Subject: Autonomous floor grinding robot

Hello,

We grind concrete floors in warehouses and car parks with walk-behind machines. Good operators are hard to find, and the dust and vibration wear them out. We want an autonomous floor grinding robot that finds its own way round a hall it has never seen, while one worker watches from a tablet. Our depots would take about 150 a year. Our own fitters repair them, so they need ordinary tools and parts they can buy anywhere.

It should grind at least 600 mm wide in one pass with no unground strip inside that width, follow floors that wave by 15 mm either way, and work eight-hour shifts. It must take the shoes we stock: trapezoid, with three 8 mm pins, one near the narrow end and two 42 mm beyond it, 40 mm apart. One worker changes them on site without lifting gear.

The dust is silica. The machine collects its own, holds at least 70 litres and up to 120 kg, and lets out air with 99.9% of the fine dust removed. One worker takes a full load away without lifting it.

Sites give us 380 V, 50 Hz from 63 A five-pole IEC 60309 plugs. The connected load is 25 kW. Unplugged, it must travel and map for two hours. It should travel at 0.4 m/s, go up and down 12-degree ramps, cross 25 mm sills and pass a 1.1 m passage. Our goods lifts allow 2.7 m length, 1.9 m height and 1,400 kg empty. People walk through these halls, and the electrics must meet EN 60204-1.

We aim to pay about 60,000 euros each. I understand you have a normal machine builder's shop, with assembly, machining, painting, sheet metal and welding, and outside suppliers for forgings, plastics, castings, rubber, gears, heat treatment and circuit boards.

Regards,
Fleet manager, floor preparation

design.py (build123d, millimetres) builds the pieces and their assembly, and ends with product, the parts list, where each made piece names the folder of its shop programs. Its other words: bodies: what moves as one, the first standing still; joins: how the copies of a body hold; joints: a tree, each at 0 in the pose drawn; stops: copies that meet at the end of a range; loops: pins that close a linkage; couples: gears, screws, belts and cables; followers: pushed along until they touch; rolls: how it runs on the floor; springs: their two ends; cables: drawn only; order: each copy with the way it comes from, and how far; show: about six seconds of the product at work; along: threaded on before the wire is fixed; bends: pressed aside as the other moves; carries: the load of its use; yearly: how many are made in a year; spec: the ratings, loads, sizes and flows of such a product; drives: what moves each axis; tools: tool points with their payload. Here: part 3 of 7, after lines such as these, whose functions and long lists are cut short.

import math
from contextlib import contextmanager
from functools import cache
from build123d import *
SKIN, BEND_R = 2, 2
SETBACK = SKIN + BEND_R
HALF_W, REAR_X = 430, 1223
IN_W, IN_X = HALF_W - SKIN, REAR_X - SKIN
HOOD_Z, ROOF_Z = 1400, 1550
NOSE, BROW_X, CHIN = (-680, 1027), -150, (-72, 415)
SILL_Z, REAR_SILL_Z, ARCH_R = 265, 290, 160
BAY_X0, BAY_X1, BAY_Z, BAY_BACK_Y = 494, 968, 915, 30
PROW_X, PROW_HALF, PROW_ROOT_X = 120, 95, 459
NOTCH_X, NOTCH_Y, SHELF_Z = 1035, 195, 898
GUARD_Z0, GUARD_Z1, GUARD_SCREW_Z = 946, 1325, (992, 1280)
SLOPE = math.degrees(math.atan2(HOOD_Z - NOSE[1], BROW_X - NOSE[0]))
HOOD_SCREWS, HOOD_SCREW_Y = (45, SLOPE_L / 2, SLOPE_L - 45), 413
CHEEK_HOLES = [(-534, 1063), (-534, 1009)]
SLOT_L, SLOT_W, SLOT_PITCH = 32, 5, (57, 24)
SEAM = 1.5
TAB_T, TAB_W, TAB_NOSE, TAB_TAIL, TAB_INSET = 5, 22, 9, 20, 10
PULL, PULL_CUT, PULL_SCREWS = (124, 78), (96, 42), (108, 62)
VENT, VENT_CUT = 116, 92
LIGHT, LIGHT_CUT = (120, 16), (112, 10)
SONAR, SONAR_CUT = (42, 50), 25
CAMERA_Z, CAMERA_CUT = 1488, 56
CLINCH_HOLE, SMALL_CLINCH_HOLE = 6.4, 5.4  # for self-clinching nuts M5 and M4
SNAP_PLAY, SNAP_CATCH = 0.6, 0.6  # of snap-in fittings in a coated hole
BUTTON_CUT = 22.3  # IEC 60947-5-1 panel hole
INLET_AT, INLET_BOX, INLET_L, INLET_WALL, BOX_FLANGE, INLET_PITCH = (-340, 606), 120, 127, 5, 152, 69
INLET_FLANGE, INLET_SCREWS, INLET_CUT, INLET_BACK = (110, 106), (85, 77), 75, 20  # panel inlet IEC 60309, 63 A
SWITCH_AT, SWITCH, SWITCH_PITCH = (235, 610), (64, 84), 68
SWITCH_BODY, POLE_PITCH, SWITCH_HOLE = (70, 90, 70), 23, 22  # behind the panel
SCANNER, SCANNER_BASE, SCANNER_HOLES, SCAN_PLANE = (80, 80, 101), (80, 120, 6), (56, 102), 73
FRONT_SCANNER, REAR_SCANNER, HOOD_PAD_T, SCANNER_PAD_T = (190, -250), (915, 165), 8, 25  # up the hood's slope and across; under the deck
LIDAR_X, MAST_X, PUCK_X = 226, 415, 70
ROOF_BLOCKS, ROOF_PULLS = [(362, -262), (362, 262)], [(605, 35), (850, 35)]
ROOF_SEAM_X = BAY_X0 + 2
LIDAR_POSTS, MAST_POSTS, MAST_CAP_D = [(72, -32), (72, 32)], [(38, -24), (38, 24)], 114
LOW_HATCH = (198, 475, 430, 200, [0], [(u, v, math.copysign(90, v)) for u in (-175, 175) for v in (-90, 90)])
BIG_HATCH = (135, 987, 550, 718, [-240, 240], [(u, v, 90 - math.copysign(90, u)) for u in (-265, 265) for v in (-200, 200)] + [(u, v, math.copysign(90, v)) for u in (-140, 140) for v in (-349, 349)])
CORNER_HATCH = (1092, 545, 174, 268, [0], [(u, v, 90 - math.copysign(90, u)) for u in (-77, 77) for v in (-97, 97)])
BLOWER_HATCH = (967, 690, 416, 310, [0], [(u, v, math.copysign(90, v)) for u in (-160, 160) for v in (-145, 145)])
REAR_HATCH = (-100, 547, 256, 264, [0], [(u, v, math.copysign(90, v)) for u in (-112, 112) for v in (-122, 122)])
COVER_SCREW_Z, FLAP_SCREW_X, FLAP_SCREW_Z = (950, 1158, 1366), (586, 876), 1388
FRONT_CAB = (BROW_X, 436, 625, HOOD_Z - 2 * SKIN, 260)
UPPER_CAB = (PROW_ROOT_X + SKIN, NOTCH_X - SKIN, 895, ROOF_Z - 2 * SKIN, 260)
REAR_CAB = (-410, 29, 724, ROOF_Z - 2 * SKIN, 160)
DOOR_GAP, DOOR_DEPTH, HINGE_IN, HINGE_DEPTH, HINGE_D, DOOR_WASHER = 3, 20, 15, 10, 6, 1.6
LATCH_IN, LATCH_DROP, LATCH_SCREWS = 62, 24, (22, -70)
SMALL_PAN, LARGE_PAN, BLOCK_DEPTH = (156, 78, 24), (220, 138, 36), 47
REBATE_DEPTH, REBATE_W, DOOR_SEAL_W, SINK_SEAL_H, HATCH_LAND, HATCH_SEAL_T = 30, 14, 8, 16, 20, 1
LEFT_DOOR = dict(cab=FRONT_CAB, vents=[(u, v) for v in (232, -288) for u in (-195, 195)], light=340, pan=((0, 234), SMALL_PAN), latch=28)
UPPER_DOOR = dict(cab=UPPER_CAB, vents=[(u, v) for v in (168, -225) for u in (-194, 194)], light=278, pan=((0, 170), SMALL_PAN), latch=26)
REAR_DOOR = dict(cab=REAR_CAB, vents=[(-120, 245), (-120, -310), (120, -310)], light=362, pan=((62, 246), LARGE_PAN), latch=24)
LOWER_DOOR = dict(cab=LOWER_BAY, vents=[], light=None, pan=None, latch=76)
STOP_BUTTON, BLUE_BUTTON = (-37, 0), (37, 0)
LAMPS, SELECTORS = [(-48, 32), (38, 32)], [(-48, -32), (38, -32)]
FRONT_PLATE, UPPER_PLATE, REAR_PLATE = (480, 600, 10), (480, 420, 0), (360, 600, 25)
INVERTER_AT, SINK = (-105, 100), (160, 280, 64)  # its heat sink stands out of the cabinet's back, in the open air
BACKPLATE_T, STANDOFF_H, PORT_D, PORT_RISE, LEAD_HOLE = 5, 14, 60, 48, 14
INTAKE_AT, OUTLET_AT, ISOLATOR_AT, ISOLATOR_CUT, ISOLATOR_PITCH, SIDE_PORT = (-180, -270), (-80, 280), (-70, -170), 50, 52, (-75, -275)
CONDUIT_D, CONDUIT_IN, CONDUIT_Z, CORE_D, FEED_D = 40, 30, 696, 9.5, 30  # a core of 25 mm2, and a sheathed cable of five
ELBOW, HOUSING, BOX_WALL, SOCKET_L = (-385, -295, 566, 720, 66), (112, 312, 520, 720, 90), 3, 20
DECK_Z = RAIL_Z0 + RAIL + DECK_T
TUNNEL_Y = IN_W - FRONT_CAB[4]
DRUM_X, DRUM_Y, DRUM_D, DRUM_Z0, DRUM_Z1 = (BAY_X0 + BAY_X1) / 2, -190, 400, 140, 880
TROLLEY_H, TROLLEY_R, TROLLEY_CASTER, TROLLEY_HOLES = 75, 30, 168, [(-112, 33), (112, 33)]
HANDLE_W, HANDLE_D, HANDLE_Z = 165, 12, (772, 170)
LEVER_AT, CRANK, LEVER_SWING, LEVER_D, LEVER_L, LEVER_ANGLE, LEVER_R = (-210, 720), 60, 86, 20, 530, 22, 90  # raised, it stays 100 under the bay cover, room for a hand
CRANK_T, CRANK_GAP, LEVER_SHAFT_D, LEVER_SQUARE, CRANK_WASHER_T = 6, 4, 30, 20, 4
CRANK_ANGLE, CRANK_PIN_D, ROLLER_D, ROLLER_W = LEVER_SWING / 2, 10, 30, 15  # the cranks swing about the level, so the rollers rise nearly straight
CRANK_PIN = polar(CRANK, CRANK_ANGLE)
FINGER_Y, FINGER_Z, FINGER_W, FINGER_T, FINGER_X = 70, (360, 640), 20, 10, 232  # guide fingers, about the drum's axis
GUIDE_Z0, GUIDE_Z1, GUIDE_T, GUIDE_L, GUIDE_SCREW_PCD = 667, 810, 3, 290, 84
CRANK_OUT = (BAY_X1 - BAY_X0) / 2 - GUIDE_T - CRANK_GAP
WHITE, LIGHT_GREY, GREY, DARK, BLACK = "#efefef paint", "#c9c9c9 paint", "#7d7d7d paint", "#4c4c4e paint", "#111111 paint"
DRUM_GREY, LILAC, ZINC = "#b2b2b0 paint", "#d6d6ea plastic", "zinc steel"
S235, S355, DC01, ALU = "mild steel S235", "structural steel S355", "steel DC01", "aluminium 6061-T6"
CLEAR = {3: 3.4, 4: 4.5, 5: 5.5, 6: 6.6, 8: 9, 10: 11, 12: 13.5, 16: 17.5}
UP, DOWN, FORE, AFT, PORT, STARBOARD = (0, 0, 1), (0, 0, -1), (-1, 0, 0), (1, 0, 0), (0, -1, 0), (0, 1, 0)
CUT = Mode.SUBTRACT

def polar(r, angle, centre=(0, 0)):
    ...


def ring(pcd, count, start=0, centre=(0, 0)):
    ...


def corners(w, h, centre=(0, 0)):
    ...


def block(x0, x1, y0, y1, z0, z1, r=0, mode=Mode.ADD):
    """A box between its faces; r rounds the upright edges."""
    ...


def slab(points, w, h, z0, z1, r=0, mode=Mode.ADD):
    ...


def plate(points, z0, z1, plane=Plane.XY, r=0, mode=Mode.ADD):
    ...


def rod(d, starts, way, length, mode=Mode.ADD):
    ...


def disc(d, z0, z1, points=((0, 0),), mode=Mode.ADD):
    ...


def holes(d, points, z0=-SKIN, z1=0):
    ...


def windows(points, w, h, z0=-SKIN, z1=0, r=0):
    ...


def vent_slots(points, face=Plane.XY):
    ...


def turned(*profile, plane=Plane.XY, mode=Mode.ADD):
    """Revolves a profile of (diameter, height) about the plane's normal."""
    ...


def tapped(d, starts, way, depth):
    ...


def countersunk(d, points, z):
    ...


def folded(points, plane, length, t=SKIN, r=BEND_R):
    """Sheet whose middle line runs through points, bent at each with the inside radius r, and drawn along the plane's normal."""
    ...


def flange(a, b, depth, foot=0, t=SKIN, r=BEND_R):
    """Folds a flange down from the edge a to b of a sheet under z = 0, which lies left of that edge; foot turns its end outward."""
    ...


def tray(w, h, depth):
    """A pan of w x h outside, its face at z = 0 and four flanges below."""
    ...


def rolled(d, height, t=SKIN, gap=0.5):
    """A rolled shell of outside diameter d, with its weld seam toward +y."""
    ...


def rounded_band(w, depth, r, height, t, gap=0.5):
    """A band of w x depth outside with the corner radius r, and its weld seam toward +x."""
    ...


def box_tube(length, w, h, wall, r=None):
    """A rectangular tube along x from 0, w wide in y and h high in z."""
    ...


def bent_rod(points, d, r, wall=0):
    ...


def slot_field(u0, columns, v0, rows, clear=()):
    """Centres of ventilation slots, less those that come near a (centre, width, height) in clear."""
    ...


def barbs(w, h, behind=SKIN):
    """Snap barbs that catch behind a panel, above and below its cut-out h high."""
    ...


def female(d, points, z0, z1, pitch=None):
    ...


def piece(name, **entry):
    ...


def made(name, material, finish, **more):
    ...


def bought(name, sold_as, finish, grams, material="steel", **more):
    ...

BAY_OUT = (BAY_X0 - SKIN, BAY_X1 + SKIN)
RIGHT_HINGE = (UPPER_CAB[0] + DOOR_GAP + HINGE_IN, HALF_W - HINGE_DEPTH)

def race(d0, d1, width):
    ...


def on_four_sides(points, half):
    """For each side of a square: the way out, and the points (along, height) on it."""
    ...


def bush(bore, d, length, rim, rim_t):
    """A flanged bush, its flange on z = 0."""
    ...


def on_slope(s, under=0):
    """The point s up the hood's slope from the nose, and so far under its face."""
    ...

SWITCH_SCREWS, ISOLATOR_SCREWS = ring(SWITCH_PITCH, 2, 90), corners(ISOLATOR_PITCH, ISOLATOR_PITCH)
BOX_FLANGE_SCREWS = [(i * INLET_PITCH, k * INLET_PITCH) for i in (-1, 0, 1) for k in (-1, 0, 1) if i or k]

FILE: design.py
@made("Stack guard", DC01, WHITE)
def make_stack_guard():
    with BuildPart() as part:
        x, y = REAR_X - SKIN / 2, HALF_W - SKIN / 2
        folded([(NOTCH_X, y), (x, y), (x, NOTCH_Y - 0.5)], Plane.XY, GUARD_Z1 - GUARD_Z0)
        for z in GUARD_SCREW_Z:
            rod(CLEAR[5], [(NOTCH_X + TAB_TAIL, IN_W, z - GUARD_Z0)], STARBOARD, SKIN, CUT)
            rod(CLEAR[5], [(IN_X, NOTCH_Y + TAB_TAIL, z - GUARD_Z0)], AFT, SKIN, CUT)
        for face, first in ((Plane.XZ.offset(-IN_W), NOTCH_X + 38), (Plane.YZ.offset(REAR_X), NOTCH_Y + 60)):
            vent_slots(slot_field(first, 3, 34, 14), face)
    return part.part


def prow_line(inset):
    """The prow in plan, so far inside its face."""
    slant = math.atan2(HALF_W - PROW_HALF, PROW_ROOT_X - PROW_X)
    half, root = PROW_HALF - inset * math.tan((math.pi / 2 - slant) / 2), PROW_ROOT_X + inset / math.sin(slant)
    return [(root, -HALF_W), (PROW_X + inset, -half), (PROW_X + inset, half), (root, HALF_W)]


PROW_ANGLE = math.degrees(math.atan2(HALF_W - PROW_HALF, PROW_ROOT_X - PROW_X))


@made("Prow", DC01, WHITE)
def make_prow():
    with BuildPart() as part:
        line = prow_line(SKIN / 2)
        folded([polar(3, 180 - PROW_ANGLE, line[0]), *line[1:3], polar(4, 180 + PROW_ANGLE, line[3])], Plane.XY, ROOF_Z - HOOD_Z)
        rod(CAMERA_CUT, [(PROW_X, 0, CAMERA_Z - HOOD_Z + SKIN)], AFT, SKIN, CUT)
    return part.part


def cab_centre(cab):
    return ((cab[0] + cab[1]) / 2, (cab[2] + cab[3]) / 2)


def cab_size(cab):
    return (cab[1] - cab[0], cab[3] - cab[2])


def standoffs(backplate):
    return corners(backplate[0] - 30, backplate[1] - 30, (0, backplate[2]))


def port_places(cab, ports):
    return [(u, side * (cab_size(cab)[1] / 2 - PORT_RISE)) for u, side in ports]


def cabinet(cab, backplate, lid_screws, ports, floor_ports=()):
    """Ceiling, back and floor in one fold, about the middle of the door; the open face is at z = -SKIN."""
    (w, h), depth = cab_size(cab), cab[4]
    m = (h + SKIN) / 2
    folded([(m, -SKIN), (m, -depth - SKIN / 2), (-m, -depth - SKIN / 2), (-m, -SKIN)], Plane.YZ.offset(-w / 2), w)
    rod(HINGE_D + 0.2, [(w / 2 - DOOR_GAP - HINGE_IN, -h, -HINGE_DEPTH)], STARBOARD, 2 * h, CUT)
    rod(CLINCH_HOLE, [(u, h / 2, -inset) for u, inset in lid_screws], STARBOARD, SKIN, CUT)
    holes(8.75, standoffs(backplate), -depth - SKIN, -depth)
    holes(PORT_D, port_places(cab, ports), -depth - SKIN, -depth)
    if floor_ports:
        rod(PORT_D, [(u, -h / 2, -depth / 2 - 20) for u in floor_ports], PORT, SKIN, CUT)


def cabinet_side(cab):
    with BuildPart() as part:
        h = cab_size(cab)[1] / 2 + SKIN
        block(-cab[4] - SKIN, -SKIN, -h, h, 0, SKIN)
    return part.part


FRONT_LID_SCREWS, UPPER_LID_SCREWS, REAR_LID_SCREWS = [(-200, 42), (200, 42)], [(-240, 42), (0, 42), (220, 42)], [(-170, 42), (160, 42)]
FRONT_PORTS, UPPER_PORTS, REAR_PORTS = [(-190, -1), (0, -1), (190, -1)], [(-150, -1), (-60, 1), (135, 1)], (-90, 30, 130)


@made("Mains cabinet", DC01, WHITE)
def make_mains_cabinet():
    with BuildPart() as part:
        cabinet(FRONT_CAB, FRONT_PLATE, FRONT_LID_SCREWS, FRONT_PORTS)
        windows(shifted([INVERTER_AT], 0, FRONT_PLATE[2]), SINK[0] + 2, SINK[1] + 2, -FRONT_CAB[4] - SKIN, -FRONT_CAB[4], 3)
    return part.part


@made("Drive cabinet", DC01, WHITE)
def make_drive_cabinet():
    with BuildPart() as part:
        cabinet(FRONT_CAB, FRONT_PLATE, FRONT_LID_SCREWS, FRONT_PORTS)
    return part.part


@made("Upper cabinet", DC01, WHITE)
def make_upper_cabinet():
    with BuildPart() as part:
        cabinet(UPPER_CAB, UPPER_PLATE, UPPER_LID_SCREWS, UPPER_PORTS)
    return part.part


@made("Rear cabinet", DC01, WHITE)
def make_rear_cabinet():
    with BuildPart() as part:
        cabinet(REAR_CAB, REAR_PLATE, REAR_LID_SCREWS, [], REAR_PORTS)
    return part.part


@made("Front cabinet side", DC01, WHITE)
def make_front_cabinet_side():
    return cabinet_side((*FRONT_CAB[:3], FRONT_CAB[3] - 2, FRONT_CAB[4]))


@made("Intake side", DC01, WHITE)  # the drive cabinet's rear side: air comes in low, away from the head and the tyre
def make_intake_side():
    blank = make_front_cabinet_side()
    with BuildPart() as part:
        add(blank)
        windows([INTAKE_AT], VENT_CUT, VENT_CUT, 0, SKIN)
        holes(ISOLATOR_CUT, [ISOLATOR_AT], 0, SKIN)
        holes(CLINCH_HOLE, shifted(ISOLATOR_SCREWS, *ISOLATOR_AT), 0, SKIN)
    return part.part


@made("Outlet side", DC01, WHITE)  # its front side: the air leaves high, under the hood
def make_outlet_side():
    blank = make_front_cabinet_side()
    with BuildPart() as part:
        add(blank)
        windows([OUTLET_AT], VENT_CUT, VENT_CUT, 0, SKIN)
    return part.part


@made("Upper cabinet side", DC01, WHITE)
def make_upper_cabinet_side():
    return cabinet_side(UPPER_CAB)


@made("Rear cabinet side", DC01, WHITE)
def make_rear_cabinet_side():
    return cabinet_side(REAR_CAB)


@made("Feed side", DC01, WHITE)  # the rear cabinet's side toward the main switch
def make_feed_side():
    blank = make_rear_cabinet_side()
    with BuildPart() as part:
        add(blank)
        holes(PORT_D, [SIDE_PORT], 0, SKIN)
    return part.part


def border(w, h, width, z0, z1):
    slab([(0, 0)], w, h, z0, z1)
    windows([(0, 0)], w - 2 * width, h - 2 * width, z0, z1, 3)


def rebate(cab):
    """Welded into a cabinet's mouth; it carries the door's seal."""
    with BuildPart() as part:
        border(*cab_size(cab), REBATE_W, -REBATE_DEPTH - SKIN, -REBATE_DEPTH)
    return part.part


@made("Left rebate", DC01, WHITE)
def make_left_rebate():
    return rebate(FRONT_CAB)


@made("Upper rebate", DC01, WHITE)
def make_upper_rebate():
    return rebate(UPPER_CAB)


@made("Rear rebate", DC01, WHITE)
def make_rear_rebate():
    return rebate(REAR_CAB)


def door_seal(door):
    """Drawn nearly as the door's rim squeezes it, from 14 to 10, which is 29%; it butts against the keeper."""
    with BuildPart() as part:
        w, h = cab_size(door["cab"])
        border(w, h, DOOR_SEAL_W, -REBATE_DEPTH, 0.3 - DOOR_DEPTH)
        windows([(-w / 2, door["latch"])], 4 * DOOR_SEAL_W, TAB_W, -DOOR_DEPTH - TAB_T, 0)
    return part.part


SEALED_DOORS = {"Left": LEFT_DOOR, "Upper": UPPER_DOOR, "Rear": REAR_DOOR}
for _name, _door in SEALED_DOORS.items():
    bought(f"{_name} door seal", "self-adhesive hollow EPDM foam profile 8 x 14, joined to a frame {} x {}".format(*cab_size(_door["cab"])), "black rubber", 40, "foam")(lambda door=_door: door_seal(door))


@made("Hatch frame", S235, WHITE)  # welded all round behind the big hatch's seam
def make_hatch_frame():
    with BuildPart() as part:
        w, h = BIG_HATCH[2:4]
        block(-w / 2 - 8, w / 2 + 8, FRONT_CAB[2] + 0.5 - BIG_HATCH[1], h / 2 + 8, -TAB_T, 0, 2)
        windows([(0, 0)], w - 2 * HATCH_LAND, h - 2 * HATCH_LAND, -TAB_T, 0, 3)
        holes(5, [s[:2] for s in BIG_HATCH[5]], -TAB_T)
    return part.part


@bought("Hatch seal", "self-adhesive EPDM foam tape 18 x 1.5, 2.5 m", "black rubber", 12, "foam")  # drawn as the hatch squeezes it, by a third
def make_hatch_seal():
    with BuildPart() as part:
        border(BIG_HATCH[2] - 2 * SEAM, BIG_HATCH[3] - 2 * SEAM, 18, 0, HATCH_SEAL_T)
        holes(CLEAR[5], [s[:2] for s in BIG_HATCH[5]], 0, HATCH_SEAL_T)
    return part.part


@bought("Sink seal", "self-adhesive EPDM foam frame 190 x 310, 16 thick", "black rubber", 35, "foam")  # round the inverter's heat sink, drawn free: the backplate squeezes it to 12
def make_sink_seal():
    with BuildPart() as part:
        border(SINK[0] + 30, SINK[1] + 30, 15, 0, SINK_SEAL_H)
    return part.part


BULKHEAD_X, BULKHEAD_Z0, BULKHEAD_PORT = BROW_X + 12, 760, (0, 1090)  # set back for the raised motor


@made("Bulkhead", DC01, GREY)
def make_bulkhead():
    with BuildPart() as part:
        block(-TUNNEL_Y, TUNNEL_Y, BULKHEAD_Z0 + SETBACK, FRONT_CAB[3] - 2, -SKIN, 0)
        flange((4 - TUNNEL_Y, BULKHEAD_Z0 + SETBACK), (TUNNEL_Y - 4, BULKHEAD_Z0 + SETBACK), 24)
        holes(PORT_D, [BULKHEAD_PORT])
    return part.part


GUIDE_SCREWS = ring(GUIDE_SCREW_PCD, 2, 175, LEVER_AT) + [(LEVER_AT[0] + 20, LEVER_AT[1] - 42)]
BAY_SCREWS = [(TAB_TAIL - IN_W, z) for z in (360, 556, 870)]
GUIDE_FRONT_SCREW = (-400, (GUIDE_Z0 + GUIDE_Z1) / 2)


@made("Bay wall", DC01, LIGHT_GREY)
def make_bay_wall():
    with BuildPart() as part:
        block(-IN_W, BAY_BACK_Y, SILL_Z, BAY_Z, 0, SKIN)
        holes(LEVER_SHAFT_D + 1, [LEVER_AT], 0, SKIN)
        holes(CLEAR[6], GUIDE_SCREWS, 0, SKIN)
        holes(CLINCH_HOLE, [GUIDE_FRONT_SCREW], 0, SKIN)
        holes(CLEAR[5], BAY_SCREWS, 0, SKIN)
    return part.part


@made("Bay back", DC01, LIGHT_GREY)
def make_bay_back():
    with BuildPart() as part:
        block(*BAY_OUT, SILL_Z, BAY_Z, 0, SKIN)
    return part.part


@made("Inlet box", S235, WHITE)
def make_inlet_box():
    with BuildPart() as part:
        box_tube(INLET_L - SKIN, INLET_BOX, INLET_BOX, INLET_WALL)
        rod(INLET_CUT, [(INLET_L / 2, INLET_BOX / 2, 0)], PORT, INLET_WALL, CUT)
        rod(5, [(x, INLET_BOX / 2, z) for x, z in corners(*INLET_SCREWS, (INLET_L / 2, 0))], PORT, INLET_WALL, CUT)
    return part.part


@made("Inlet flange", DC01, WHITE)
def make_inlet_flange():
    with BuildPart() as part:
        slab([(0, 0)], BOX_FLANGE, BOX_FLANGE, 0, SKIN, 4)
        windows([(0, 0)], INLET_BOX + 0.2, INLET_BOX + 0.2, 0, SKIN, INLET_WALL)
        holes(CLEAR[4], BOX_FLANGE_SCREWS, 0, SKIN)
    return part.part


@made("Inlet cover", DC01, WHITE)
def make_inlet_cover():
    with BuildPart() as part:
        slab([(0, 0)], INLET_BOX - 1, INLET_BOX - 1, 0, SKIN, 7)
    return part.part


LEFT_HINGE = (FRONT_CAB[1] - DOOR_GAP - HINGE_IN, HINGE_DEPTH - HALF_W)
REAR_HINGE = (REAR_X - HINGE_DEPTH, REAR_CAB[1] - DOOR_GAP - HINGE_IN)
HOOD_TOP_SCREWS = [(cab_centre(FRONT_CAB)[0] + u, s * (HALF_W - inset)) for u, inset in FRONT_LID_SCREWS for s in (-1, 1)]

PUCK_SCREWS = [(PUCK_X - 10, -40), (PUCK_X - 10, 40)]
SCANNER_PLUG = (-SCANNER[0] / 2 - 12, 0, 30)


@made("Hood", S355, WHITE)
def make_hood():
    with BuildPart() as part:
        brow = (BROW_X + SKIN / 2 * math.tan(math.radians(SLOPE / 2)), HOOD_Z - SKIN / 2)
        folded([on_slope(0, SKIN / 2), brow, (PROW_ROOT_X - 8, brow[1])], Plane.XZ.offset(-HALF_W), 2 * HALF_W)
        plate(prow_line(-1), HOOD_Z - SKIN, HOOD_Z, mode=CUT)
        normal = polar(1, SLOPE - 90)
        rod(CLEAR[5], [(on_slope(s)[0], y, on_slope(s)[1]) for s in HOOD_SCREWS for y in (-HOOD_SCREW_Y, HOOD_SCREW_Y)], (normal[0], 0, normal[1]), SKIN, CUT)
        for d, points in ((CLEAR[5], HOOD_TOP_SCREWS + PUCK_SCREWS), (11, [LEFT_HINGE]), (20, [(PUCK_X, 0)])):
            holes(d, points, HOOD_Z - SKIN, HOOD_Z)
    return part.part


# Roof tabs: place, and the way to the wall that carries them
ROOF_TABS = [(*polar(SKIN + TAB_TAIL, s * (PROW_ANGLE - 90), polar(run, s * PROW_ANGLE, (PROW_X, s * PROW_HALF))), s * (PROW_ANGLE + 90)) for s in (-1, 1) for run in (70, 330)]
ROOF_TABS += [(1000, TAB_TAIL - IN_W, -90), (1130, NOTCH_Y - SKIN - TAB_TAIL, 90)]
SEAM_TABS = [(ROOF_SEAM_X + TAB_INSET, y) for y in (-400, -110)]
ROOF_SCREWS = [t[:2] for t in ROOF_TABS] + [(cab_centre(UPPER_CAB)[0] - u, HALF_W - inset) for u, inset in UPPER_LID_SCREWS] + [(REAR_X - inset, cab_centre(REAR_CAB)[0] + u) for u, inset in REAR_LID_SCREWS] + SEAM_TABS
LIDAR_SCREWS, MAST_SCREWS = ring(70, 3, 60), ring(46, 2, 90)
LIDAR_BASE, MAST_BASE, ROOF_PLATE_T = (-92, 96, 150), (-68, 72, 150), 12


def base_screws(base):
    return [(x, y) for x in (base[0] + 12, base[1] - 12) for y in (12 - base[2] / 2, base[2] / 2 - 12)]


def shifted(points, x, y=0):
    return [(u + x, v + y) for u, v in points]


BASE_SCREWS = shifted(base_screws(LIDAR_BASE), LIDAR_X) + shifted(base_screws(MAST_BASE), MAST_X)


@made("Roof", DC01, WHITE)
def make_roof():
    with BuildPart() as part:
        plate(prow_line(0)[::-1] + [(ROOF_SEAM_X, -HALF_W), (ROOF_SEAM_X, HALF_W)], -SKIN, 0)
        holes(CLEAR[5], ROOF_SCREWS[:4] + shifted(LIDAR_SCREWS + LIDAR_POSTS, LIDAR_X) + shifted(MAST_SCREWS + MAST_POSTS, MAST_X))
        holes(CLINCH_HOLE, BASE_SCREWS)
        holes(20, [(LIDAR_X, 0), (MAST_X, 0)])
        holes(11, [RIGHT_HINGE])
        holes(12.2, ROOF_BLOCKS)
    return part.part


@made("Roof hatch", DC01, WHITE)  # lifts off by its two pulls, over the plenum; the sensors stay where they are
def make_roof_hatch():
    with BuildPart() as part:
        x = ROOF_SEAM_X + SEAM
        plate([(x, -HALF_W), (REAR_X, -HALF_W), (REAR_X, NOTCH_Y), (NOTCH_X, NOTCH_Y), (NOTCH_X, HALF_W), (x, HALF_W)], -SKIN, 0)
        holes(CLEAR[5], ROOF_SCREWS[4:])
        holes(11, [REAR_HINGE])
        windows(ROOF_PULLS, 22, 60)
    return part.part


def sensor_base(base, through):
    with BuildPart() as part:
        block(base[0], base[1], -base[2] / 2, base[2] / 2, 0, ROOF_PLATE_T, 8)
        holes(CLEAR[5], base_screws(base) + through, 0, ROOF_PLATE_T)
        holes(20, [(0, 0)], 0, ROOF_PLATE_T)
    return part.part


@made("Lidar base", ALU, "#9a9a9e paint")
def make_lidar_base():
    return sensor_base(LIDAR_BASE, LIDAR_SCREWS + LIDAR_POSTS)


@made("Mast base", ALU, "#9a9a9e paint")
def make_mast_base():
    return sensor_base(MAST_BASE, MAST_SCREWS + MAST_POSTS)


LIDAR_H, MAST_H, CAP_T = 116, 66, 10


@made("Lidar cap", ALU, WHITE)
def make_lidar_cap():
    with BuildPart() as part:
        disc(122, 0, CAP_T)
        block(0, 88, -46, 46, 0, CAP_T, 10)
        holes(CLEAR[5], LIDAR_POSTS, 0, CAP_T)
        countersunk(5, LIDAR_POSTS, CAP_T)
    return part.part


@made("Mast cap", ALU, WHITE)
def make_mast_cap():
    with BuildPart() as part:
        disc(MAST_CAP_D, 0, CAP_T)
        holes(CLEAR[5], MAST_POSTS, 0, CAP_T)
        countersunk(5, MAST_POSTS, CAP_T)
    return part.part


def cap_post(length):
    with BuildPart() as part:
        disc(12, 0, length)
        tapped(5, [(0, 0, 0)], UP, 14)
        tapped(5, [(0, 0, length)], DOWN, 14)
    return part.part


@made("Lidar post", ALU, "aluminium")
def make_lidar_post():
    return cap_post(LIDAR_H)


@made("Mast post", ALU, "aluminium")
def make_mast_post():
    return cap_post(MAST_H)


@bought("Lidar", "navigation lidar, 16 lines, 360 degrees, 12 W, Ethernet with PoE", "#c3c3dc plastic", 870, "aluminium", threads=female(5, LIDAR_SCREWS, 0, 12))
def make_lidar():
    with BuildPart() as part:
        turned((0, -22), (16, -22), (16, 0), (106, 0), (106, 16), (103, 18), (103, 94), (106, 96), (106, 106), (100, 110), (0, 110))
        holes(5, LIDAR_SCREWS, 0, 12)
    return part.part


@bought("Small lidar", "obstacle lidar, 360 degrees, 7 W, Ethernet with PoE", "#a8a8b8 plastic", 270, "aluminium", threads=female(5, MAST_SCREWS, 0, 12))
def make_small_lidar():
    with BuildPart() as part:
        turned((0, -22), (16, -22), (16, 0), (72, 0), (72, 22), (62, 25), (62, 52), (54, 60), (0, 60))
        holes(5, MAST_SCREWS, 0, 12)
    return part.part


@bought("Radar puck", "forward safety radar 24 V 3 W with two OSSD outputs", "#b4b4b8 plastic", 380, "PC", threads=female(5, shifted(PUCK_SCREWS, -PUCK_X), 0, 12))
def make_radar_puck():
    with BuildPart() as part:
        turned((0, -14), (16, -14), (16, 0), (144, 0), (144, 32), (138, 35), (0, 35))
        block(PROW_X - PUCK_X - 2, 80, -80, 80, 0, 40, mode=CUT)
        holes(5, shifted(PUCK_SCREWS, -PUCK_X), 0, 12)
    return part.part


@made("Hood pad", S235, WHITE)  # stitch-welded under the hood, which it stiffens for the front scanner
def make_hood_pad():
    with BuildPart() as part:
        slab([(0, 0)], SCANNER_BASE[0] + 10, SCANNER_BASE[1] + 10, -HOOD_PAD_T, 0, 8)
        holes(6, corners(*SCANNER_HOLES), -HOOD_PAD_T)
    return part.part


# One looks down ahead from under the hood, and one straight back from under the deck
@bought("Safety scanner", "safety laser scanner 24 V 4 W, 270 degrees, protective field 3 m, with two OSSD outputs", "#2a2a2c plastic", 700, "PC")
def make_safety_scanner():
    with BuildPart() as part:
        slab([(0, 0)], *SCANNER_BASE[:2], 0, SCANNER_BASE[2], 6)
        slab([(0, 0)], *SCANNER[:2], SCANNER_BASE[2], SCAN_PLANE - 17, 8)
        turned((0, SCAN_PLANE - 17), (62, SCAN_PLANE - 17), (76, SCANNER[2] - 6), (76, SCANNER[2]), (0, SCANNER[2]))  # its window, looking to +x
        rod(14, [SCANNER_PLUG], AFT, 12)
        holes(CLEAR[6], corners(*SCANNER_HOLES), 0, SCANNER_BASE[2])
    return part.part


def snap_in(d, depth, behind=SKIN):
    """A round spigot with a barb behind the panel's hole d."""
    neck = d - SNAP_PLAY  # the ring of spring fingers is drawn as one barb
    turned((0, 0), (neck, 0), (neck, -behind - 0.3), (d + 2 * SNAP_CATCH, -behind - 0.3), (d - 1, -behind - 5), (d - 1, -depth), (0, -depth))


@bought("Prow camera", "snap-in panel camera 2 W, Ethernet with PoE", "black plastic", 140, "PC")
def make_prow_camera():
    with BuildPart() as part:
        turned((0, 0), (66, 0), (66, 2), (60, 4), (34, 4), (30, 2), (0, 2))
        snap_in(CAMERA_CUT, 40)
    return part.part


@bought("Roof aerial", "low-profile snap-in radio aerial, 2.4 GHz", "#3a3a3e plastic", 40, "ASA")
def make_roof_aerial():
    with BuildPart() as part:
        slab([(0, 0)], 52, 34, 0, 15, 8)
        snap_in(12.2, 14)
    return part.part


@bought("Antenna", "snap-in stub antenna, 4G and Wi-Fi", "black plastic", 30, "TPU")
def make_antenna():
    with BuildPart() as part:
        turned((0, 0), (22, 0), (22, 14), (18, 18), (17, 62), (9, 78), (0, 78))
        snap_in(12.2, 14)
    return part.part


@bought("Roof pull", "snap-in finger pull 22 x 60", "#a8a8b4 plastic", 14, "ABS")
def make_roof_pull():
    with BuildPart() as part:
        slab([(0, 0)], 30, 68, 0, 1.5, 4)
        slab([(0, 0)], 22 - SNAP_PLAY, 60 - SNAP_PLAY, -14, 0)
        barbs(14, 60)
        windows([(0, 0)], 17, 54, -12, 2, 3)
    return part.part


def sonar(wall):
    with BuildPart() as part:
        slab([(0, 0)], *SONAR, 0, 3, 2)
        snap_in(SONAR_CUT, 18, wall)
        holes(16, [(0, 0)], 2.4, 3)
        lid_screws = corners(SONAR[0] - 10, SONAR[1] - 10)
        holes(5.5, lid_screws, 1.5, 3)
        disc(4.5, 1.5, 2.8, lid_screws)
    return part.part


bought("Sonar", "snap-in ultrasonic safety sensor 24 V with two OSSD outputs, 2 mm panel", "#6a6a6a plastic", 35, "PBT-GF30")(lambda: sonar(SKIN))
bought("Bumper sonar", "snap-in ultrasonic safety sensor 24 V with two OSSD outputs, 3 mm panel", "#6a6a6a plastic", 35, "PBT-GF30")(lambda: sonar(3))
CHEEK_CAMERA = "side camera with lamp on a ball mount, 6 W, Ethernet with PoE"
CHEEK_MID = (CHEEK_HOLES[0][0], (CHEEK_HOLES[0][1] + CHEEK_HOLES[1][1]) / 2)
MOUNT_HOLES = shifted(CHEEK_HOLES, -CHEEK_MID[0], -CHEEK_MID[1])
TRIPOD = {"d": 6.35, "pitch": 1.27}  # 1/4-20 UNC, ISO 1222
CAMERA_LEAD = (CHEEK_MID[0] + 42, CHEEK_MID[1] - 52)


@bought("Camera mount", CHEEK_CAMERA, "chrome", 120, "zinc", threads=female(5, MOUNT_HOLES, 0, 8) + [{"male": True, **TRIPOD, "from": [0, -24, 36], "to": [0, -31, 36]}])
def make_camera_mount():
    with BuildPart() as part:
        slab([(0, 0)], 20, 72, 0, 8, 9)
        disc(34, 0, 14)
        disc(14, 14, 30)
        with Locations((0, 0, 36)):
            Sphere(15)
        rod(12, [(-26, 0, 36)], AFT, 52)
        rod(12, [(0, 0, 36)], PORT, 24)
        rod(TRIPOD["d"], [(0, 0, 36)], PORT, 31)
        holes(5, MOUNT_HOLES, 0, 8)
    return part.part


@bought("Cheek camera", CHEEK_CAMERA, "#161616 paint", 260, "aluminium", threads=[{"male": False, **TRIPOD, "from": [26, 28, 0], "to": [26, 19, 0]}])
def make_cheek_camera():
    with BuildPart() as part:
        turned((0, -42), (44, -42), (46, -45), (54, -45), (56, -43), (56, 38), (48, 45), (0, 45), plane=Plane.YZ)
        rod(TRIPOD["d"], [(26, 19, 0)], STARBOARD, 10, CUT)
    return part.part


# ---------------------------------------------------------------- hatches and covers
def pull_screws(heights):
    return [p for v in heights for p in corners(*PULL_SCREWS, (0, v))]


def pull_cut(heights):
    windows([(0, v) for v in heights], *PULL_CUT, r=2)
    holes(SMALL_CLINCH_HOLE, pull_screws(heights))


def hatch(spec, slots=()):
    with BuildPart() as part:
        w, h, pulls, screws = spec[2:]
        slab([(0, 0)], w - 2 * SEAM, h - 2 * SEAM, -SKIN, 0, 1)
        pull_cut(pulls)
        holes(CLEAR[5], [s[:2] for s in screws])
        vent_slots(slots)
    return part.part


@made("Low hatch", DC01, WHITE)
def make_low_hatch():
    return hatch(LOW_HATCH)


@made("Big hatch", DC01, WHITE)
def make_big_hatch():
    return hatch(BIG_HATCH)


@made("Corner hatch", DC01, WHITE)
def make_corner_hatch():
    return hatch(CORNER_HATCH)


@made("Blower hatch", DC01, WHITE)
def make_blower_hatch():
    return hatch(BLOWER_HATCH, slot_field(-3 * SLOT_PITCH[0], 7, -5 * SLOT_PITCH[1], 11, [((0, 0), *PULL)]))


@made("Rear hatch", DC01, WHITE)
def make_rear_hatch():
    return hatch(REAR_HATCH, slot_field(-1.5 * SLOT_PITCH[0], 4, -4.5 * SLOT_PITCH[1], 10, [((0, 0), *PULL)]))


COVER_SCREWS = [(x, z) for x in (BAY_X0 + TAB_INSET, BAY_X1 - TAB_INSET) for z in COVER_SCREW_Z]
FLAP_SCREWS = [(x + s * 19, FLAP_SCREW_Z) for x in FLAP_SCREW_X for s in (-1, 1)]
FLAP_Z = (HOOD_Z + ROOF_Z) / 2
KNUCKLE_D, KNUCKLE_L, FLAP_SWING = 7, 56, 100


@made("Bay cover", DC01, WHITE)
def make_bay_cover():
    with BuildPart() as part:
        block(BAY_X0 + SEAM, BAY_X1 - SEAM, BAY_Z + SETBACK, HOOD_Z - 1, -SKIN, 0)
        flange((BAY_X0 + 4, BAY_Z + SETBACK), (BAY_X1 - 4, BAY_Z + SETBACK), 16)
        holes(CLEAR[5], COVER_SCREWS)
        holes(CLEAR[4], FLAP_SCREWS)
        windows([(x, HOOD_Z) for x in FLAP_SCREW_X], KNUCKLE_L + 2, KNUCKLE_D + 3)
    return part.part


@made("Filter flap", DC01, WHITE)
def make_filter_flap():
    with BuildPart() as part:
        slab([(0, 0)], BAY_X1 - BAY_X0 - 4, ROOF_Z - HOOD_Z - 2 * SKIN, -SKIN, 0, 1)
        pull_cut([5])
        windows([(x - DRUM_X, HOOD_Z - FLAP_Z) for x in FLAP_SCREW_X], KNUCKLE_L + 2, KNUCKLE_D + 3)
    return part.part


FLAP_HINGE = "steel torque hinge 56, 1 N m, with stops at 0 and 100 degrees, one leaf tapped and one to weld on"
LEAF_SCREWS = shifted(FLAP_SCREWS[:2], -FLAP_SCREW_X[0], -HOOD_Z)


@bought("Fixed leaf", FLAP_HINGE, WHITE, 45, threads=female(4, LEAF_SCREWS, -SKIN, -SKIN - TAB_T))
def make_fixed_leaf():
    with BuildPart() as part:
        half = KNUCKLE_L / 2
        block(-half, half, -20, -5, -SKIN - TAB_T, -SKIN)
        block(-half, half, -6, -1, -SKIN - 2, -SKIN)
        rod(KNUCKLE_D, [(-half, 0, 0)], AFT, KNUCKLE_L)
        block(-half / 2, half / 2, -5, 5, -8, 5, mode=CUT)
        rod(3, [(-half, 0, 0)], AFT, KNUCKLE_L)
        holes(4, LEAF_SCREWS, -SKIN - TAB_T, -SKIN)
    return part.part


@bought("Moving leaf", FLAP_HINGE, WHITE, 20)
def make_moving_leaf():
    with BuildPart() as part:
        half = KNUCKLE_L / 4 - 0.1
        block(-KNUCKLE_L / 2, KNUCKLE_L / 2, 5, 22, -SKIN - 2, -SKIN)
        block(-half, half, 1, 6, -SKIN - 2, -SKIN)
        rod(KNUCKLE_D, [(-half, 0, 0)], AFT, 2 * half)
        rod(3.1, [(-half, 0, 0)], AFT, 2 * half, CUT)
    return part.part


@bought("Pull", "recessed pull 124 x 78", "#f6f6f6 plastic", 55, "ABS")
def make_pull():
    with BuildPart() as part:
        slab([(0, 0)], *PULL, 0, 3, 4)
        slab([(0, 0)], PULL_CUT[0] - 0.6, PULL_CUT[1] - 0.6, -20, 0, 2)
        windows([(0, 0)], PULL_CUT[0] - 5, PULL_CUT[1] - 6, -18, 3, 2)
        holes(CLEAR[4], corners(*PULL_SCREWS), 0, 3)
    return part.part


# ---------------------------------------------------------------- doors: hinged at +x, latched at -x
def door_size(door):
    return tuple(v - 2 * DOOR_GAP for v in cab_size(door["cab"]))


def latch_at(door):
    return (LATCH_IN - door_size(door)[0] / 2, door["latch"])


def door_leaf(door):
    with BuildPart() as part:
        (w, h), (u, v) = door_size(door), latch_at(door)
        tray(w, h, DOOR_DEPTH)
        windows(door["vents"], VENT_CUT, VENT_CUT)
        windows([(u, v - LATCH_DROP)], 23, 76, r=2)
        holes(SMALL_CLINCH_HOLE, [(u, v + s) for s in LATCH_SCREWS])
        if door["pan"]:
            windows([(0, door["light"])], *LIGHT_CUT)
            windows([door["pan"][0]], *door["pan"][1][:2], r=2)
        rod(8, [(w / 2 - HINGE_IN, -h, -HINGE_DEPTH)], STARBOARD, 2 * h, CUT)
    return part.part


@made("Left door", DC01, WHITE)
def make_left_door():
    return door_leaf(LEFT_DOOR)


@made("Upper door", DC01, WHITE)
def make_upper_door():
    return door_leaf(UPPER_DOOR)


@made("Rear door", DC01, WHITE)
def make_rear_door():
    return door_leaf(REAR_DOOR)


@made("Lower door", DC01, WHITE)
def make_lower_door():
    return door_leaf(LOWER_DOOR)


def button_pan(size, buttons):
    with BuildPart() as part:
        tray(size[0] + 2 * SKIN, size[1] + 2 * SKIN, size[2])
        holes(BUTTON_CUT, [(u, -v) for u, v in buttons])
    return part.part


@made("Small pan", DC01, "#bdbdc2 paint")
def make_small_pan():
    return button_pan(SMALL_PAN, [STOP_BUTTON, BLUE_BUTTON])


@made("Large pan", DC01, "#bdbdc2 paint")
def make_large_pan():
    return button_pan(LARGE_PAN, LAMPS + SELECTORS)


def hinge_rod(top, bottom):
    with BuildPart() as part:
        length = top + SKIN - bottom
        turned((0, -length), (HINGE_D - 0.6, -length), (HINGE_D, 0.3 - length), (HINGE_D, 0), (10, 0), (10, 2), (0, 2))
    return part.part


@made("Left hinge rod", "stainless steel 304", "stainless steel")
def make_left_hinge_rod():
    return hinge_rod(FRONT_CAB[3], FRONT_CAB[2] - 10)


@made("Right hinge rod", "stainless steel 304", "stainless steel")
def make_right_hinge_rod():
    return hinge_rod(UPPER_CAB[3], DECK_Z - 8)


@made("Rear hinge rod", "stainless steel 304", "stainless steel")
def make_rear_hinge_rod():
    return hinge_rod(REAR_CAB[3], REAR_CAB[2] - 10)


bought("Door bush", "flanged plastic bush 6 x 8 x 5", "#d8d8d8 plastic", 1, "acetal (POM)")(lambda: bush(HINGE_D + 0.1, 8.1, 5, 12, DOOR_GAP - DOOR_WASHER))
piece("Door washer", bought="ISO7089 M6")(lambda: race(6.4, 12, DOOR_WASHER))
LATCH = "quarter-turn cabinet latch with a flush handle, sprung cam"


@bought("Latch body", LATCH, "#cfcfe2 paint", 110, "zinc")
def make_latch_body():
    with BuildPart() as part:
        with BuildSketch():
            with Locations((0, -LATCH_DROP)):
                SlotOverall(114, 28, rotation=90)
        extrude(amount=8)
        chamfer(part.faces().sort_by(Axis.Z)[-1].edges(), 2)
        disc(22, -DOOR_DEPTH, 0)
        windows([(0, -36)], 14, 44, 7, 8, 3)
        holes(12.1, [(0, 0)], -DOOR_DEPTH, 8)
        holes(17.1, [(0, 0)], 3, 8)
        holes(CLEAR[4], [(0, s) for s in LATCH_SCREWS], 0, 8)
        holes(8, [(0, s) for s in LATCH_SCREWS], 4, 8)
    return part.part


@bought("Latch cam", LATCH, ZINC, 45)
def make_latch_cam():
    with BuildPart() as part:
        back = -DOOR_DEPTH - TAB_T
        turned((0, back - 4), (19, back - 4), (19, -DOOR_DEPTH - 0.1), (12, -DOOR_DEPTH - 0.1), (12, 3.1), (17, 3.1), (17, 8), (0, 8))
        block(-56, 0, -9, 9, back - 4, back, 3)
        windows([(0, 0)], 2.5, 11, 5, 8)
    return part.part


def vent(depth):
    with BuildPart() as part:
        slab([(0, 0)], VENT, VENT, 0, 9, 4)
        slab([(0, 0)], VENT_CUT - SNAP_PLAY, VENT_CUT - SNAP_PLAY, -depth, 0)
        barbs(50, VENT_CUT)
        windows([(0, 11 * k) for k in range(-4, 5)], VENT - 20, 5, 3, 9)
        windows([(0, 0)], VENT_CUT - 6, VENT_CUT - 6, -depth, 4)
        if depth > 20:
            block(-44, 44, -3, 3, -depth, 4 - depth)
            disc(36, -depth, -12)
    return part.part


bought("Vent", "snap-in outlet grille 116 with filter mat", "#f8f8f8 plastic", 90, "ABS V0")(lambda: vent(16))
bought("Filter fan", "snap-in filter fan 116, 24 V 4 W", "#f8f8f8 plastic", 260, "ABS V0")(lambda: vent(44))


@bought("Light bar", "snap-in LED state bar 24 V 2 W", "#1fe026 plastic", 30, "PC")
def make_light_bar():
    with BuildPart() as part:
        slab([(0, 0)], *LIGHT, 0, 3, 2)
        slab([(0, 0)], LIGHT_CUT[0] - SNAP_PLAY, LIGHT_CUT[1] - SNAP_PLAY, -14, 0)
        barbs(60, LIGHT_CUT[1])
    return part.part


BUTTON_THREAD = [{"male": True, "d": 22, "pitch": 1, "from": [0, 0, 0], "to": [0, 0, -34]}]


def button(*head, knob=False):
    with BuildPart() as part:
        turned((0, -34), (22, -34), (22, 0), *head)
        if knob:
            block(-4, 4, -14, 14, 8, 24, 2)
    return part.part


FLUSH_HEAD = ((30, 0), (30, 8), (24, 9), (22, 12), (0, 13))
bought("Stop button", "emergency stop button 22, two NC contacts, twist release", "#d81e24 plastic", 60, "PA6", threads=BUTTON_THREAD)(lambda: button((30, 0), (30, 10), (24, 12), (24, 18), (42, 19), (42, 26), (34, 31), (0, 33)))
bought("Drum button", "lit three-position hold-to-run button 22, 24 V, two channels, off when let go or pressed home", "#2f7fd0 plastic", 35, "PA6", threads=BUTTON_THREAD)(lambda: button(*FLUSH_HEAD))
bought("Reset button", "lit momentary push button 22, 24 V, one NO contact, for a monitored reset", "#2f7fd0 plastic", 35, "PA6", threads=BUTTON_THREAD)(lambda: button(*FLUSH_HEAD))
bought("Pilot lamp", "pilot lamp 22, 24 V LED", "#22c02a plastic", 20, "PC", threads=BUTTON_THREAD)(lambda: button((30, 0), (30, 12), (24, 18), (0, 20)))
bought("Selector", "selector switch 22, two positions with detent", "#b8b8c0 plastic", 40, "PA6", threads=BUTTON_THREAD)(lambda: button((32, 0), (32, 8), (26, 10), (0, 10), knob=True))


@bought("Button nut", "ring nut M22 x 1", "black plastic", 3, "PA6", threads=female(22, [(0, 0)], 0, 7, 1))
def make_button_nut():
    with BuildPart() as part:
        plate(ring(31, 6), 0, 7)
        holes(22, [(0, 0)], 0, 7)
    return part.part


@bought("Contact block", "push-on holder with contact blocks and screw terminals for a 22 button, 45 behind the panel", "#303030 plastic", 30, "PA6 V0")
def make_contact_block():
    with BuildPart() as part:
        slab([(0, 0)], 30, 40, -BLOCK_DEPTH, -16, 2)
        holes(21.9, [(0, 0)], -34, -16)
    return part.part


@bought("Mains inlet", "panel inlet IEC 60309, 63 A 400 V, five poles", "#b8303c plastic", 620, "PA6 V0")
def make_mains_inlet():
    with BuildPart() as part:
        slab([(0, 0)], *INLET_FLANGE, 0, 6, 8)
        turned((0, -INLET_BACK), (INLET_CUT - 3, -INLET_BACK), (INLET_CUT - 3, 6), (80, 6), (80, 50), (102, 52), (102, 74), (94, 78), (70, 78), (70, 14), (0, 14))
        disc(8, 14, 68, ring(36, 5, 90))
        holes(CLEAR[5], corners(*INLET_SCREWS), 0, 6)
    return part.part


MAIN_SWITCH = "main switch 63 A, three poles and an auxiliary contact, with detent and N and PE terminals, in a housing IP65 with a socket for conduit 40 and glands M40 and M12"
KNOB_SHAFT_D, KNOB_FLAT, SWITCH_PLATE_T, KNOB_SHAFT_TIP = 10, 4, 10, 22
SWITCH_BACK = -SKIN - BOX_WALL - SWITCH_BODY[2]
SWITCH_POLES = [k * POLE_PITCH for k in (-1, 0, 1)] + [SWITCH_BODY[0] / 2 + 8, SWITCH_BODY[0] / 2 + 24]  # the three phases, N and PE


@bought("Main switch", MAIN_SWITCH, "#141414 plastic", 480, "PA6 V0", threads=female(5, SWITCH_SCREWS, -SKIN - BOX_WALL, -18))
def make_main_switch():
    with BuildPart() as part:
        (w, h, _), front = SWITCH_BODY, -SKIN - BOX_WALL
        slab([(0, 0)], w, h, SWITCH_BACK, front, 3)
        block(w / 2 - 4, w / 2 + 32, -h / 2, h / 2, SWITCH_BACK + 20, front)  # N and PE
        block(-30, -10, -10, h / 2, SWITCH_BACK - 12, SWITCH_BACK)  # auxiliary contact
        holes(5, SWITCH_SCREWS, -18, front)
        holes(KNOB_SHAFT_D + 0.1, [(0, 0)], -30, front)
        holes(16.1, [(0, 0)], -30, -22)
    return part.part


@bought("Switch spindle", MAIN_SWITCH, "steel", 35)
def make_switch_spindle():
    with BuildPart() as part:
        turned((0, -29.9), (16, -29.9), (16, -22.1), (KNOB_SHAFT_D, -22.1), (KNOB_SHAFT_D, KNOB_SHAFT_TIP), (0, KNOB_SHAFT_TIP))
        block(KNOB_FLAT, KNOB_SHAFT_D, -KNOB_SHAFT_D, KNOB_SHAFT_D, SWITCH_PLATE_T, KNOB_SHAFT_TIP, mode=CUT)
    return part.part


@bought("Switch plate", "front plate 64 x 84 with padlock catch, for a main switch", "#141414 plastic", 45, "PA6 V0")
def make_switch_plate():
    with BuildPart() as part:
        slab([(0, 0)], *SWITCH, 0, SWITCH_PLATE_T, 4)
        holes(CLEAR[5], SWITCH_SCREWS, 0, SWITCH_PLATE_T)
        holes(KNOB_SHAFT_D + 1, [(0, 0)], 0, SWITCH_PLATE_T)
    return part.part


@bought("Switch knob", "lockable push-on knob for a main switch's flatted spindle 10", "white plastic", 12, "PA6 V0")
def make_switch_knob():
    with BuildPart() as part:
        low = SWITCH_PLATE_T + 0.3
        turned((0, low), (30, low), (30, 16), (16, 16), (16, KNOB_SHAFT_TIP + 2), (0, KNOB_SHAFT_TIP + 2))
        block(-5, 5, -16, 16, 16, 30, 3)
        with BuildSketch():
            Circle(KNOB_SHAFT_D / 2 - 0.02)
            with Locations((KNOB_FLAT + KNOB_SHAFT_D / 2, 0)):
                Rectangle(KNOB_SHAFT_D, KNOB_SHAFT_D, mode=CUT)
        extrude(amount=KNOB_SHAFT_TIP, mode=CUT)
    return part.part


# The feed stays live with the main switch off, so it is shut in insulating stuff from the inlet box to the switch; adhesive sealant holds the conduit in its sockets
CONDUIT_SOCKET, CONDUIT_X, CONDUIT_L = CONDUIT_D + 0.2, IN_X - CONDUIT_IN, HOUSING[0] - ELBOW[1]
FEED_GLAND, AUX_GLAND = (1157, 150), (1141, 215)  # x and y, on the housing's top


@made("Mains conduit", "PVC", "#8a8f96 plastic")
def make_mains_conduit():
    return race(CONDUIT_D - 4, CONDUIT_D, CONDUIT_L)


def conduit_box(box, origin, front, side):
    """A box behind the rear panel, about the place origin on it, less its lid; the conduit's socket is on that side (-1 or 1)."""
    (u0, v0), (u1, v1) = shifted([box[0:3:2], box[1:4:2]], -origin[0], -origin[1])
    back, mouth = BOX_WALL - SKIN - box[4], (u1 if side > 0 else u0, CONDUIT_Z - origin[1], -SKIN - CONDUIT_IN)
    block(u0, u1, v0, v1, back, front, 4)
    rod(CONDUIT_D + 8, [mouth], (side, 0, 0), SOCKET_L)
    block(u0 + BOX_WALL, u1 - BOX_WALL, v0 + BOX_WALL, v1 - BOX_WALL, back, front - BOX_WALL, 2, CUT)
    rod(CONDUIT_SOCKET, [mouth], (side, 0, 0), SOCKET_L, CUT)
    rod(CONDUIT_D - 4, [mouth], (-side, 0, 0), BOX_WALL + 3, CUT)


def box_lid(box):
    with BuildPart() as part:
        w, h = cab_size(box)
        slab([(0, 0)], w, h, -BOX_WALL, 0, 4)
        disc(6, -BOX_WALL - 1.5, -BOX_WALL, corners(w - 10, h - 10))  # its captive screws
    return part.part


CONDUIT_ELBOW = "snap-in elbow box with lid for conduit 40 and a 60 hole, IP65"


@bought("Conduit elbow", CONDUIT_ELBOW, "#8a8f96 plastic", 170, "PA6 V0")
def make_conduit_elbow():
    with BuildPart() as part:
        neck, front = PORT_D - SNAP_PLAY, -SKIN - 5  # it stands clear of the inlet box's screws
        conduit_box(ELBOW, INLET_AT, front, 1)
        turned((0, front), (68, front), (68, -SKIN), (neck, -SKIN), (neck, 0.3), (PORT_D + 2 * SNAP_CATCH, 0.3), (PORT_D - 2, 6), (0, 6))
        holes(PORT_D - 5, [(0, 0)], front - BOX_WALL, 6)
    return part.part


@bought("Switch housing", MAIN_SWITCH, "#8a8f96 plastic", 420, "PC V0")
def make_switch_housing():
    with BuildPart() as part:
        conduit_box(HOUSING, SWITCH_AT, -SKIN, -1)
        for d, (x, y), outside, height in ((FEED_D, FEED_GLAND, 44, 28), (5, AUX_GLAND, 13, 14)):
            foot = Vector(y - SWITCH_AT[0], HOUSING[3] - SWITCH_AT[1], x - REAR_X)
            rod(outside, [foot], STARBOARD, height)
            rod(d, [foot - (0, BOX_WALL, 0)], STARBOARD, height + BOX_WALL, CUT)
        holes(CLEAR[5], SWITCH_SCREWS, -SKIN - BOX_WALL, -SKIN)
        holes(KNOB_SHAFT_D + 1, [(0, 0)], -SKIN - BOX_WALL, -SKIN)
    return part.part


bought("Elbow lid", CONDUIT_ELBOW, "#8a8f96 plastic", 50, "PA6 V0")(lambda: box_lid(ELBOW))
bought("Switch lid", MAIN_SWITCH, "#8a8f96 plastic", 150, "PC V0")(lambda: box_lid(HOUSING))
BATTERY_ISOLATOR = "flange-mounted battery isolator switch 48 V 200 A, lockable, with detent"  # behind the lower door
ISOLATOR_STUDS, ISOLATOR_DEPTH = [(-12, 0), (12, 0)], 52


@bought("Battery isolator", BATTERY_ISOLATOR, "#141414 plastic", 300, "PA6 V0")
def make_battery_isolator():
    with BuildPart() as part:
        slab([(0, 0)], 68, 68, 0, 6, 6)
        disc(ISOLATOR_CUT - 1, 14 - ISOLATOR_DEPTH, 0)
        disc(12, -ISOLATOR_DEPTH, 14 - ISOLATOR_DEPTH, ISOLATOR_STUDS)
        holes(CLEAR[5], ISOLATOR_SCREWS, 0, 6)
        holes(10.1, [(0, 0)], -20, 6)
        holes(16.1, [(0, 0)], -20, -12)
    return part.part


@bought("Isolator knob", BATTERY_ISOLATOR, "#d81e24 plastic", 25, "PA6 V0")
def make_isolator_knob():
    with BuildPart() as part:
        turned((0, -19.9), (16, -19.9), (16, -12.1), (10, -12.1), (10, 6.1), (44, 6.1), (44, 12), (0, 12))
        block(-6, 6, -22, 22, 12, 30, 3)
        rod(7, [(-6, 12, 21)], AFT, 12, CUT)  # for the padlock
    return part.part


# ---------------------------------------------------------------- drum, about its axis
TROLLEY_W, FLOOR_T, GUSSET_T = DRUM_D + 2 * SKIN, 3, 10
TROLLEY_CASTERS = corners(2 * TROLLEY_CASTER, 2 * TROLLEY_CASTER)
LUG_Z, LUG_T, LUG_X = LEVER_AT[1] + CRANK_PIN[1] + ROLLER_D / 2, 6, CRANK_OUT - CRANK_T - 7
RIM_T, RIM_D, DRUM_FLOOR_T, DRUM_SCREWS = 4, (DRUM_D - 8, DRUM_D + 10), 8, ring(340, 4)


@made("Drum shell", DC01, DRUM_GREY)
def make_drum_shell():
    with BuildPart() as part:
        rolled(DRUM_D, DRUM_Z1 - RIM_T - DRUM_Z0)
    return part.part


@made("Drum collar", DC01, DRUM_GREY)
def make_drum_collar():
    with BuildPart() as part:
        rolled(DRUM_D + 2 * SKIN, 22)
    return part.part


@made("Drum rim", S235, DRUM_GREY)
def make_drum_rim():
    with BuildPart() as part:
        disc(RIM_D[1], 0, RIM_T)
        holes(RIM_D[0], [(0, 0)], 0, RIM_T)
    return part.part


@made("Drum floor", S235, DRUM_GREY)
def make_drum_floor():
    with BuildPart() as part:
        disc(DRUM_D - 2 * SKIN - 0.2, 0, DRUM_FLOOR_T)
        holes(6, DRUM_SCREWS, 0, DRUM_FLOOR_T)
    return part.part


@made("Trolley deck", S235, DRUM_GREY)
def make_trolley_deck():
    with BuildPart() as part:
        slab([(0, 0)], TROLLEY_W, TROLLEY_W, -FLOOR_T, 0, TROLLEY_R)
        holes(CLEAR[6], DRUM_SCREWS, -FLOOR_T)
        holes(CLEAR[10], TROLLEY_CASTERS, -FLOOR_T)
    return part.part


@made("Trolley band", DC01, DRUM_GREY)
def make_trolley_band():
    with BuildPart() as part:
        rounded_band(TROLLEY_W, TROLLEY_W, TROLLEY_R, TROLLEY_H, SKIN)
        for way, points in on_four_sides(TROLLEY_HOLES, TROLLEY_W / 2 - SKIN):
            rod(7, points, way, SKIN, CUT)
    return part.part


@made("Drum lug", S235, DRUM_GREY)
def make_drum_lug():
    with BuildPart() as part:
        plate([(180, -65), (200, -65), (LUG_X, -30), (LUG_X, 65), (195, 100), (165, 100)], 0, LUG_T, r=4)  # its tapered ends find the way between the cranks
        holes(DRUM_D, [(0, 0)], 0, LUG_T)
    return part.part

@made("Drum finger", S235, DRUM_GREY)  # four of them run in the tracks on the bay's walls
def make_drum_finger():
    with BuildPart() as part:
        y0, y1 = FINGER_Y - FINGER_W / 2, FINGER_Y + FINGER_W / 2
        plate([(190, y0 - 26), (202, y0 - 26), (208, y0), (FINGER_X, y0), (FINGER_X, y1), (208, y1), (160, y1 + 50), (145, y1 + 50)], -FINGER_T / 2, FINGER_T / 2, r=3)
        holes(DRUM_D, [(0, 0)], -FINGER_T, FINGER_T)
    return part.part


@made("Drum gusset", S235, DRUM_GREY)  # four of them reach into the trolley's corners
def make_drum_gusset():
    with BuildPart() as part:
        tip, top = (TROLLEY_W / 2 - TROLLEY_R) * math.sqrt(2) + TROLLEY_R - SKIN - 1.5, DRUM_Z0 + TROLLEY_H
        plate([(DRUM_D / 2, top - 45), (tip, top - 15), (tip, top - 3), (DRUM_D / 2, top + 65)], -GUSSET_T / 2, GUSSET_T / 2, Plane.XZ)
    return part.part


HANDLE_X, HANDLE_R, HANDLE_SPLAY = (HANDLE_W - HANDLE_D) / 2, 16, 20
DRUM_HANDLE = [(*polar(r, s * HANDLE_SPLAY - 90), 0) for s, r in ((-1, DRUM_D / 2), (-1, 242), (1, 242), (1, DRUM_D / 2))]  # its ends stand square on the shell
TROLLEY_HANDLE = [(s * HANDLE_X, y, 0) for s, y in ((-1, 0), (-1, -36), (1, -36), (1, 0))]


def handle(points):
    with BuildPart() as part:
        bent_rod(points, HANDLE_D, HANDLE_R)
    return part.part


@made("Drum handle", S235, "#e4e4e4 paint")
def make_drum_handle():
    return handle(DRUM_HANDLE)


@made("Trolley handle", S235, "#e4e4e4 paint")
def make_trolley_handle():
    return handle(TROLLEY_HANDLE)


SMALL_CASTER = "swivel caster 50 x 20 with a stem M10, 60 kg"
SMALL_AXLE, SMALL_WHEEL_D = (18, -43), 50
DROP = DRUM_Z0 - FLOOR_T + SMALL_AXLE[1] - SMALL_WHEEL_D / 2  # until the trolley stands on the floor; the rollers go on down by 13


@bought("Trolley stem", SMALL_CASTER, "#2a2a2a paint", 40, threads=[{"male": True, "d": 10, "pitch": 1.5, "from": [0, 0, 0], "to": [0, 0, 16]}])
def make_trolley_stem():
    with BuildPart() as part:
        turned((0, 16), (10, 16), (10, 0), (36, 0), (38, -4), (12, -4), (12, -14.2), (17, -14.2), (17, -16), (0, -16))
    return part.part


@bought("Trolley fork", SMALL_CASTER, "#2a2a2a paint", 90)
def make_trolley_fork():
    with BuildPart() as part:
        turned((12.1, -4.1), (40, -4.1), (40, -14.1), (12.1, -14.1))
        for y in (-14, 11):
            plate([(-16, -12), (16, -12), (SMALL_AXLE[0] + 9, SMALL_AXLE[1]), (SMALL_AXLE[0], SMALL_AXLE[1] - 9), (-6, -32)], y, y + 3, Plane.XZ, 2)
        rod(8, [(SMALL_AXLE[0], -16, SMALL_AXLE[1])], STARBOARD, 32)
    return part.part


@bought("Trolley wheel", SMALL_CASTER, "#303030 plastic", 45, "PA6")
def make_trolley_wheel():
    with BuildPart() as part:
        turned((8.1, -10.8), (20, -10.8), (22, -8), (34, -8), (36, -10), (46, -10), (SMALL_WHEEL_D, -7), (SMALL_WHEEL_D, 7), (46, 10), (36, 10), (34, 8), (22, 8), (20, 10.8), (8.1, 10.8))
    return part.part


# ---------------------------------------------------------------- drum lever: about its pivot, x across the bay
LEVER_HALF, LEG_START = CRANK_OUT - CRANK_T - LEVER_D / 4, 60  # the legs lie in slots of the cranks, and the drum rolls out between them
LEVER_WAY = -90 - LEVER_ANGLE
LEVER_LINE = [(-LEVER_HALF, LEG_START, 0), (-LEVER_HALF, LEVER_L, 0), (LEVER_HALF, LEVER_L, 0), (LEVER_HALF, LEG_START, 0)]


@made("Lever bar", S235, "#1e1e1e paint")
def make_lever_bar():
    with BuildPart() as part:
        bent_rod(LEVER_LINE, LEVER_D, LEVER_R, 2)
    return part.part


def lever_crank():
    tail = polar(130, LEVER_WAY)
    tip = polar(CRANK + 14, CRANK_ANGLE)
    plate([polar(19, LEVER_WAY - 90, tail), polar(19, LEVER_WAY + 90, tail), polar(27, CRANK_ANGLE - 80), polar(15, CRANK_ANGLE - 90, tip), polar(15, CRANK_ANGLE + 90, tip), polar(27, CRANK_ANGLE + 100)], 0, CRANK_T, r=8)
    plate([polar(s * 8.7, LEVER_WAY + 90, polar(r, LEVER_WAY)) for s, r in ((-1, LEG_START), (-1, 140), (1, 140), (1, LEG_START))], 0, CRANK_T, mode=CUT)
    holes(CRANK_PIN_D + 0.2, [CRANK_PIN], 0, CRANK_T)


@made("Drive crank", S355, "#1e1e1e paint")
def make_drive_crank():
    with BuildPart() as part:
        lever_crank()
        windows([(0, 0)], LEVER_SQUARE + 0.3, LEVER_SQUARE + 0.3, 0, CRANK_T)
    return part.part


@made("Idle crank", S355, "#1e1e1e paint")
def make_idle_crank():
    with BuildPart() as part:
        lever_crank()
        holes(10.3, [(0, 0)], 0, CRANK_T)
    return part.part
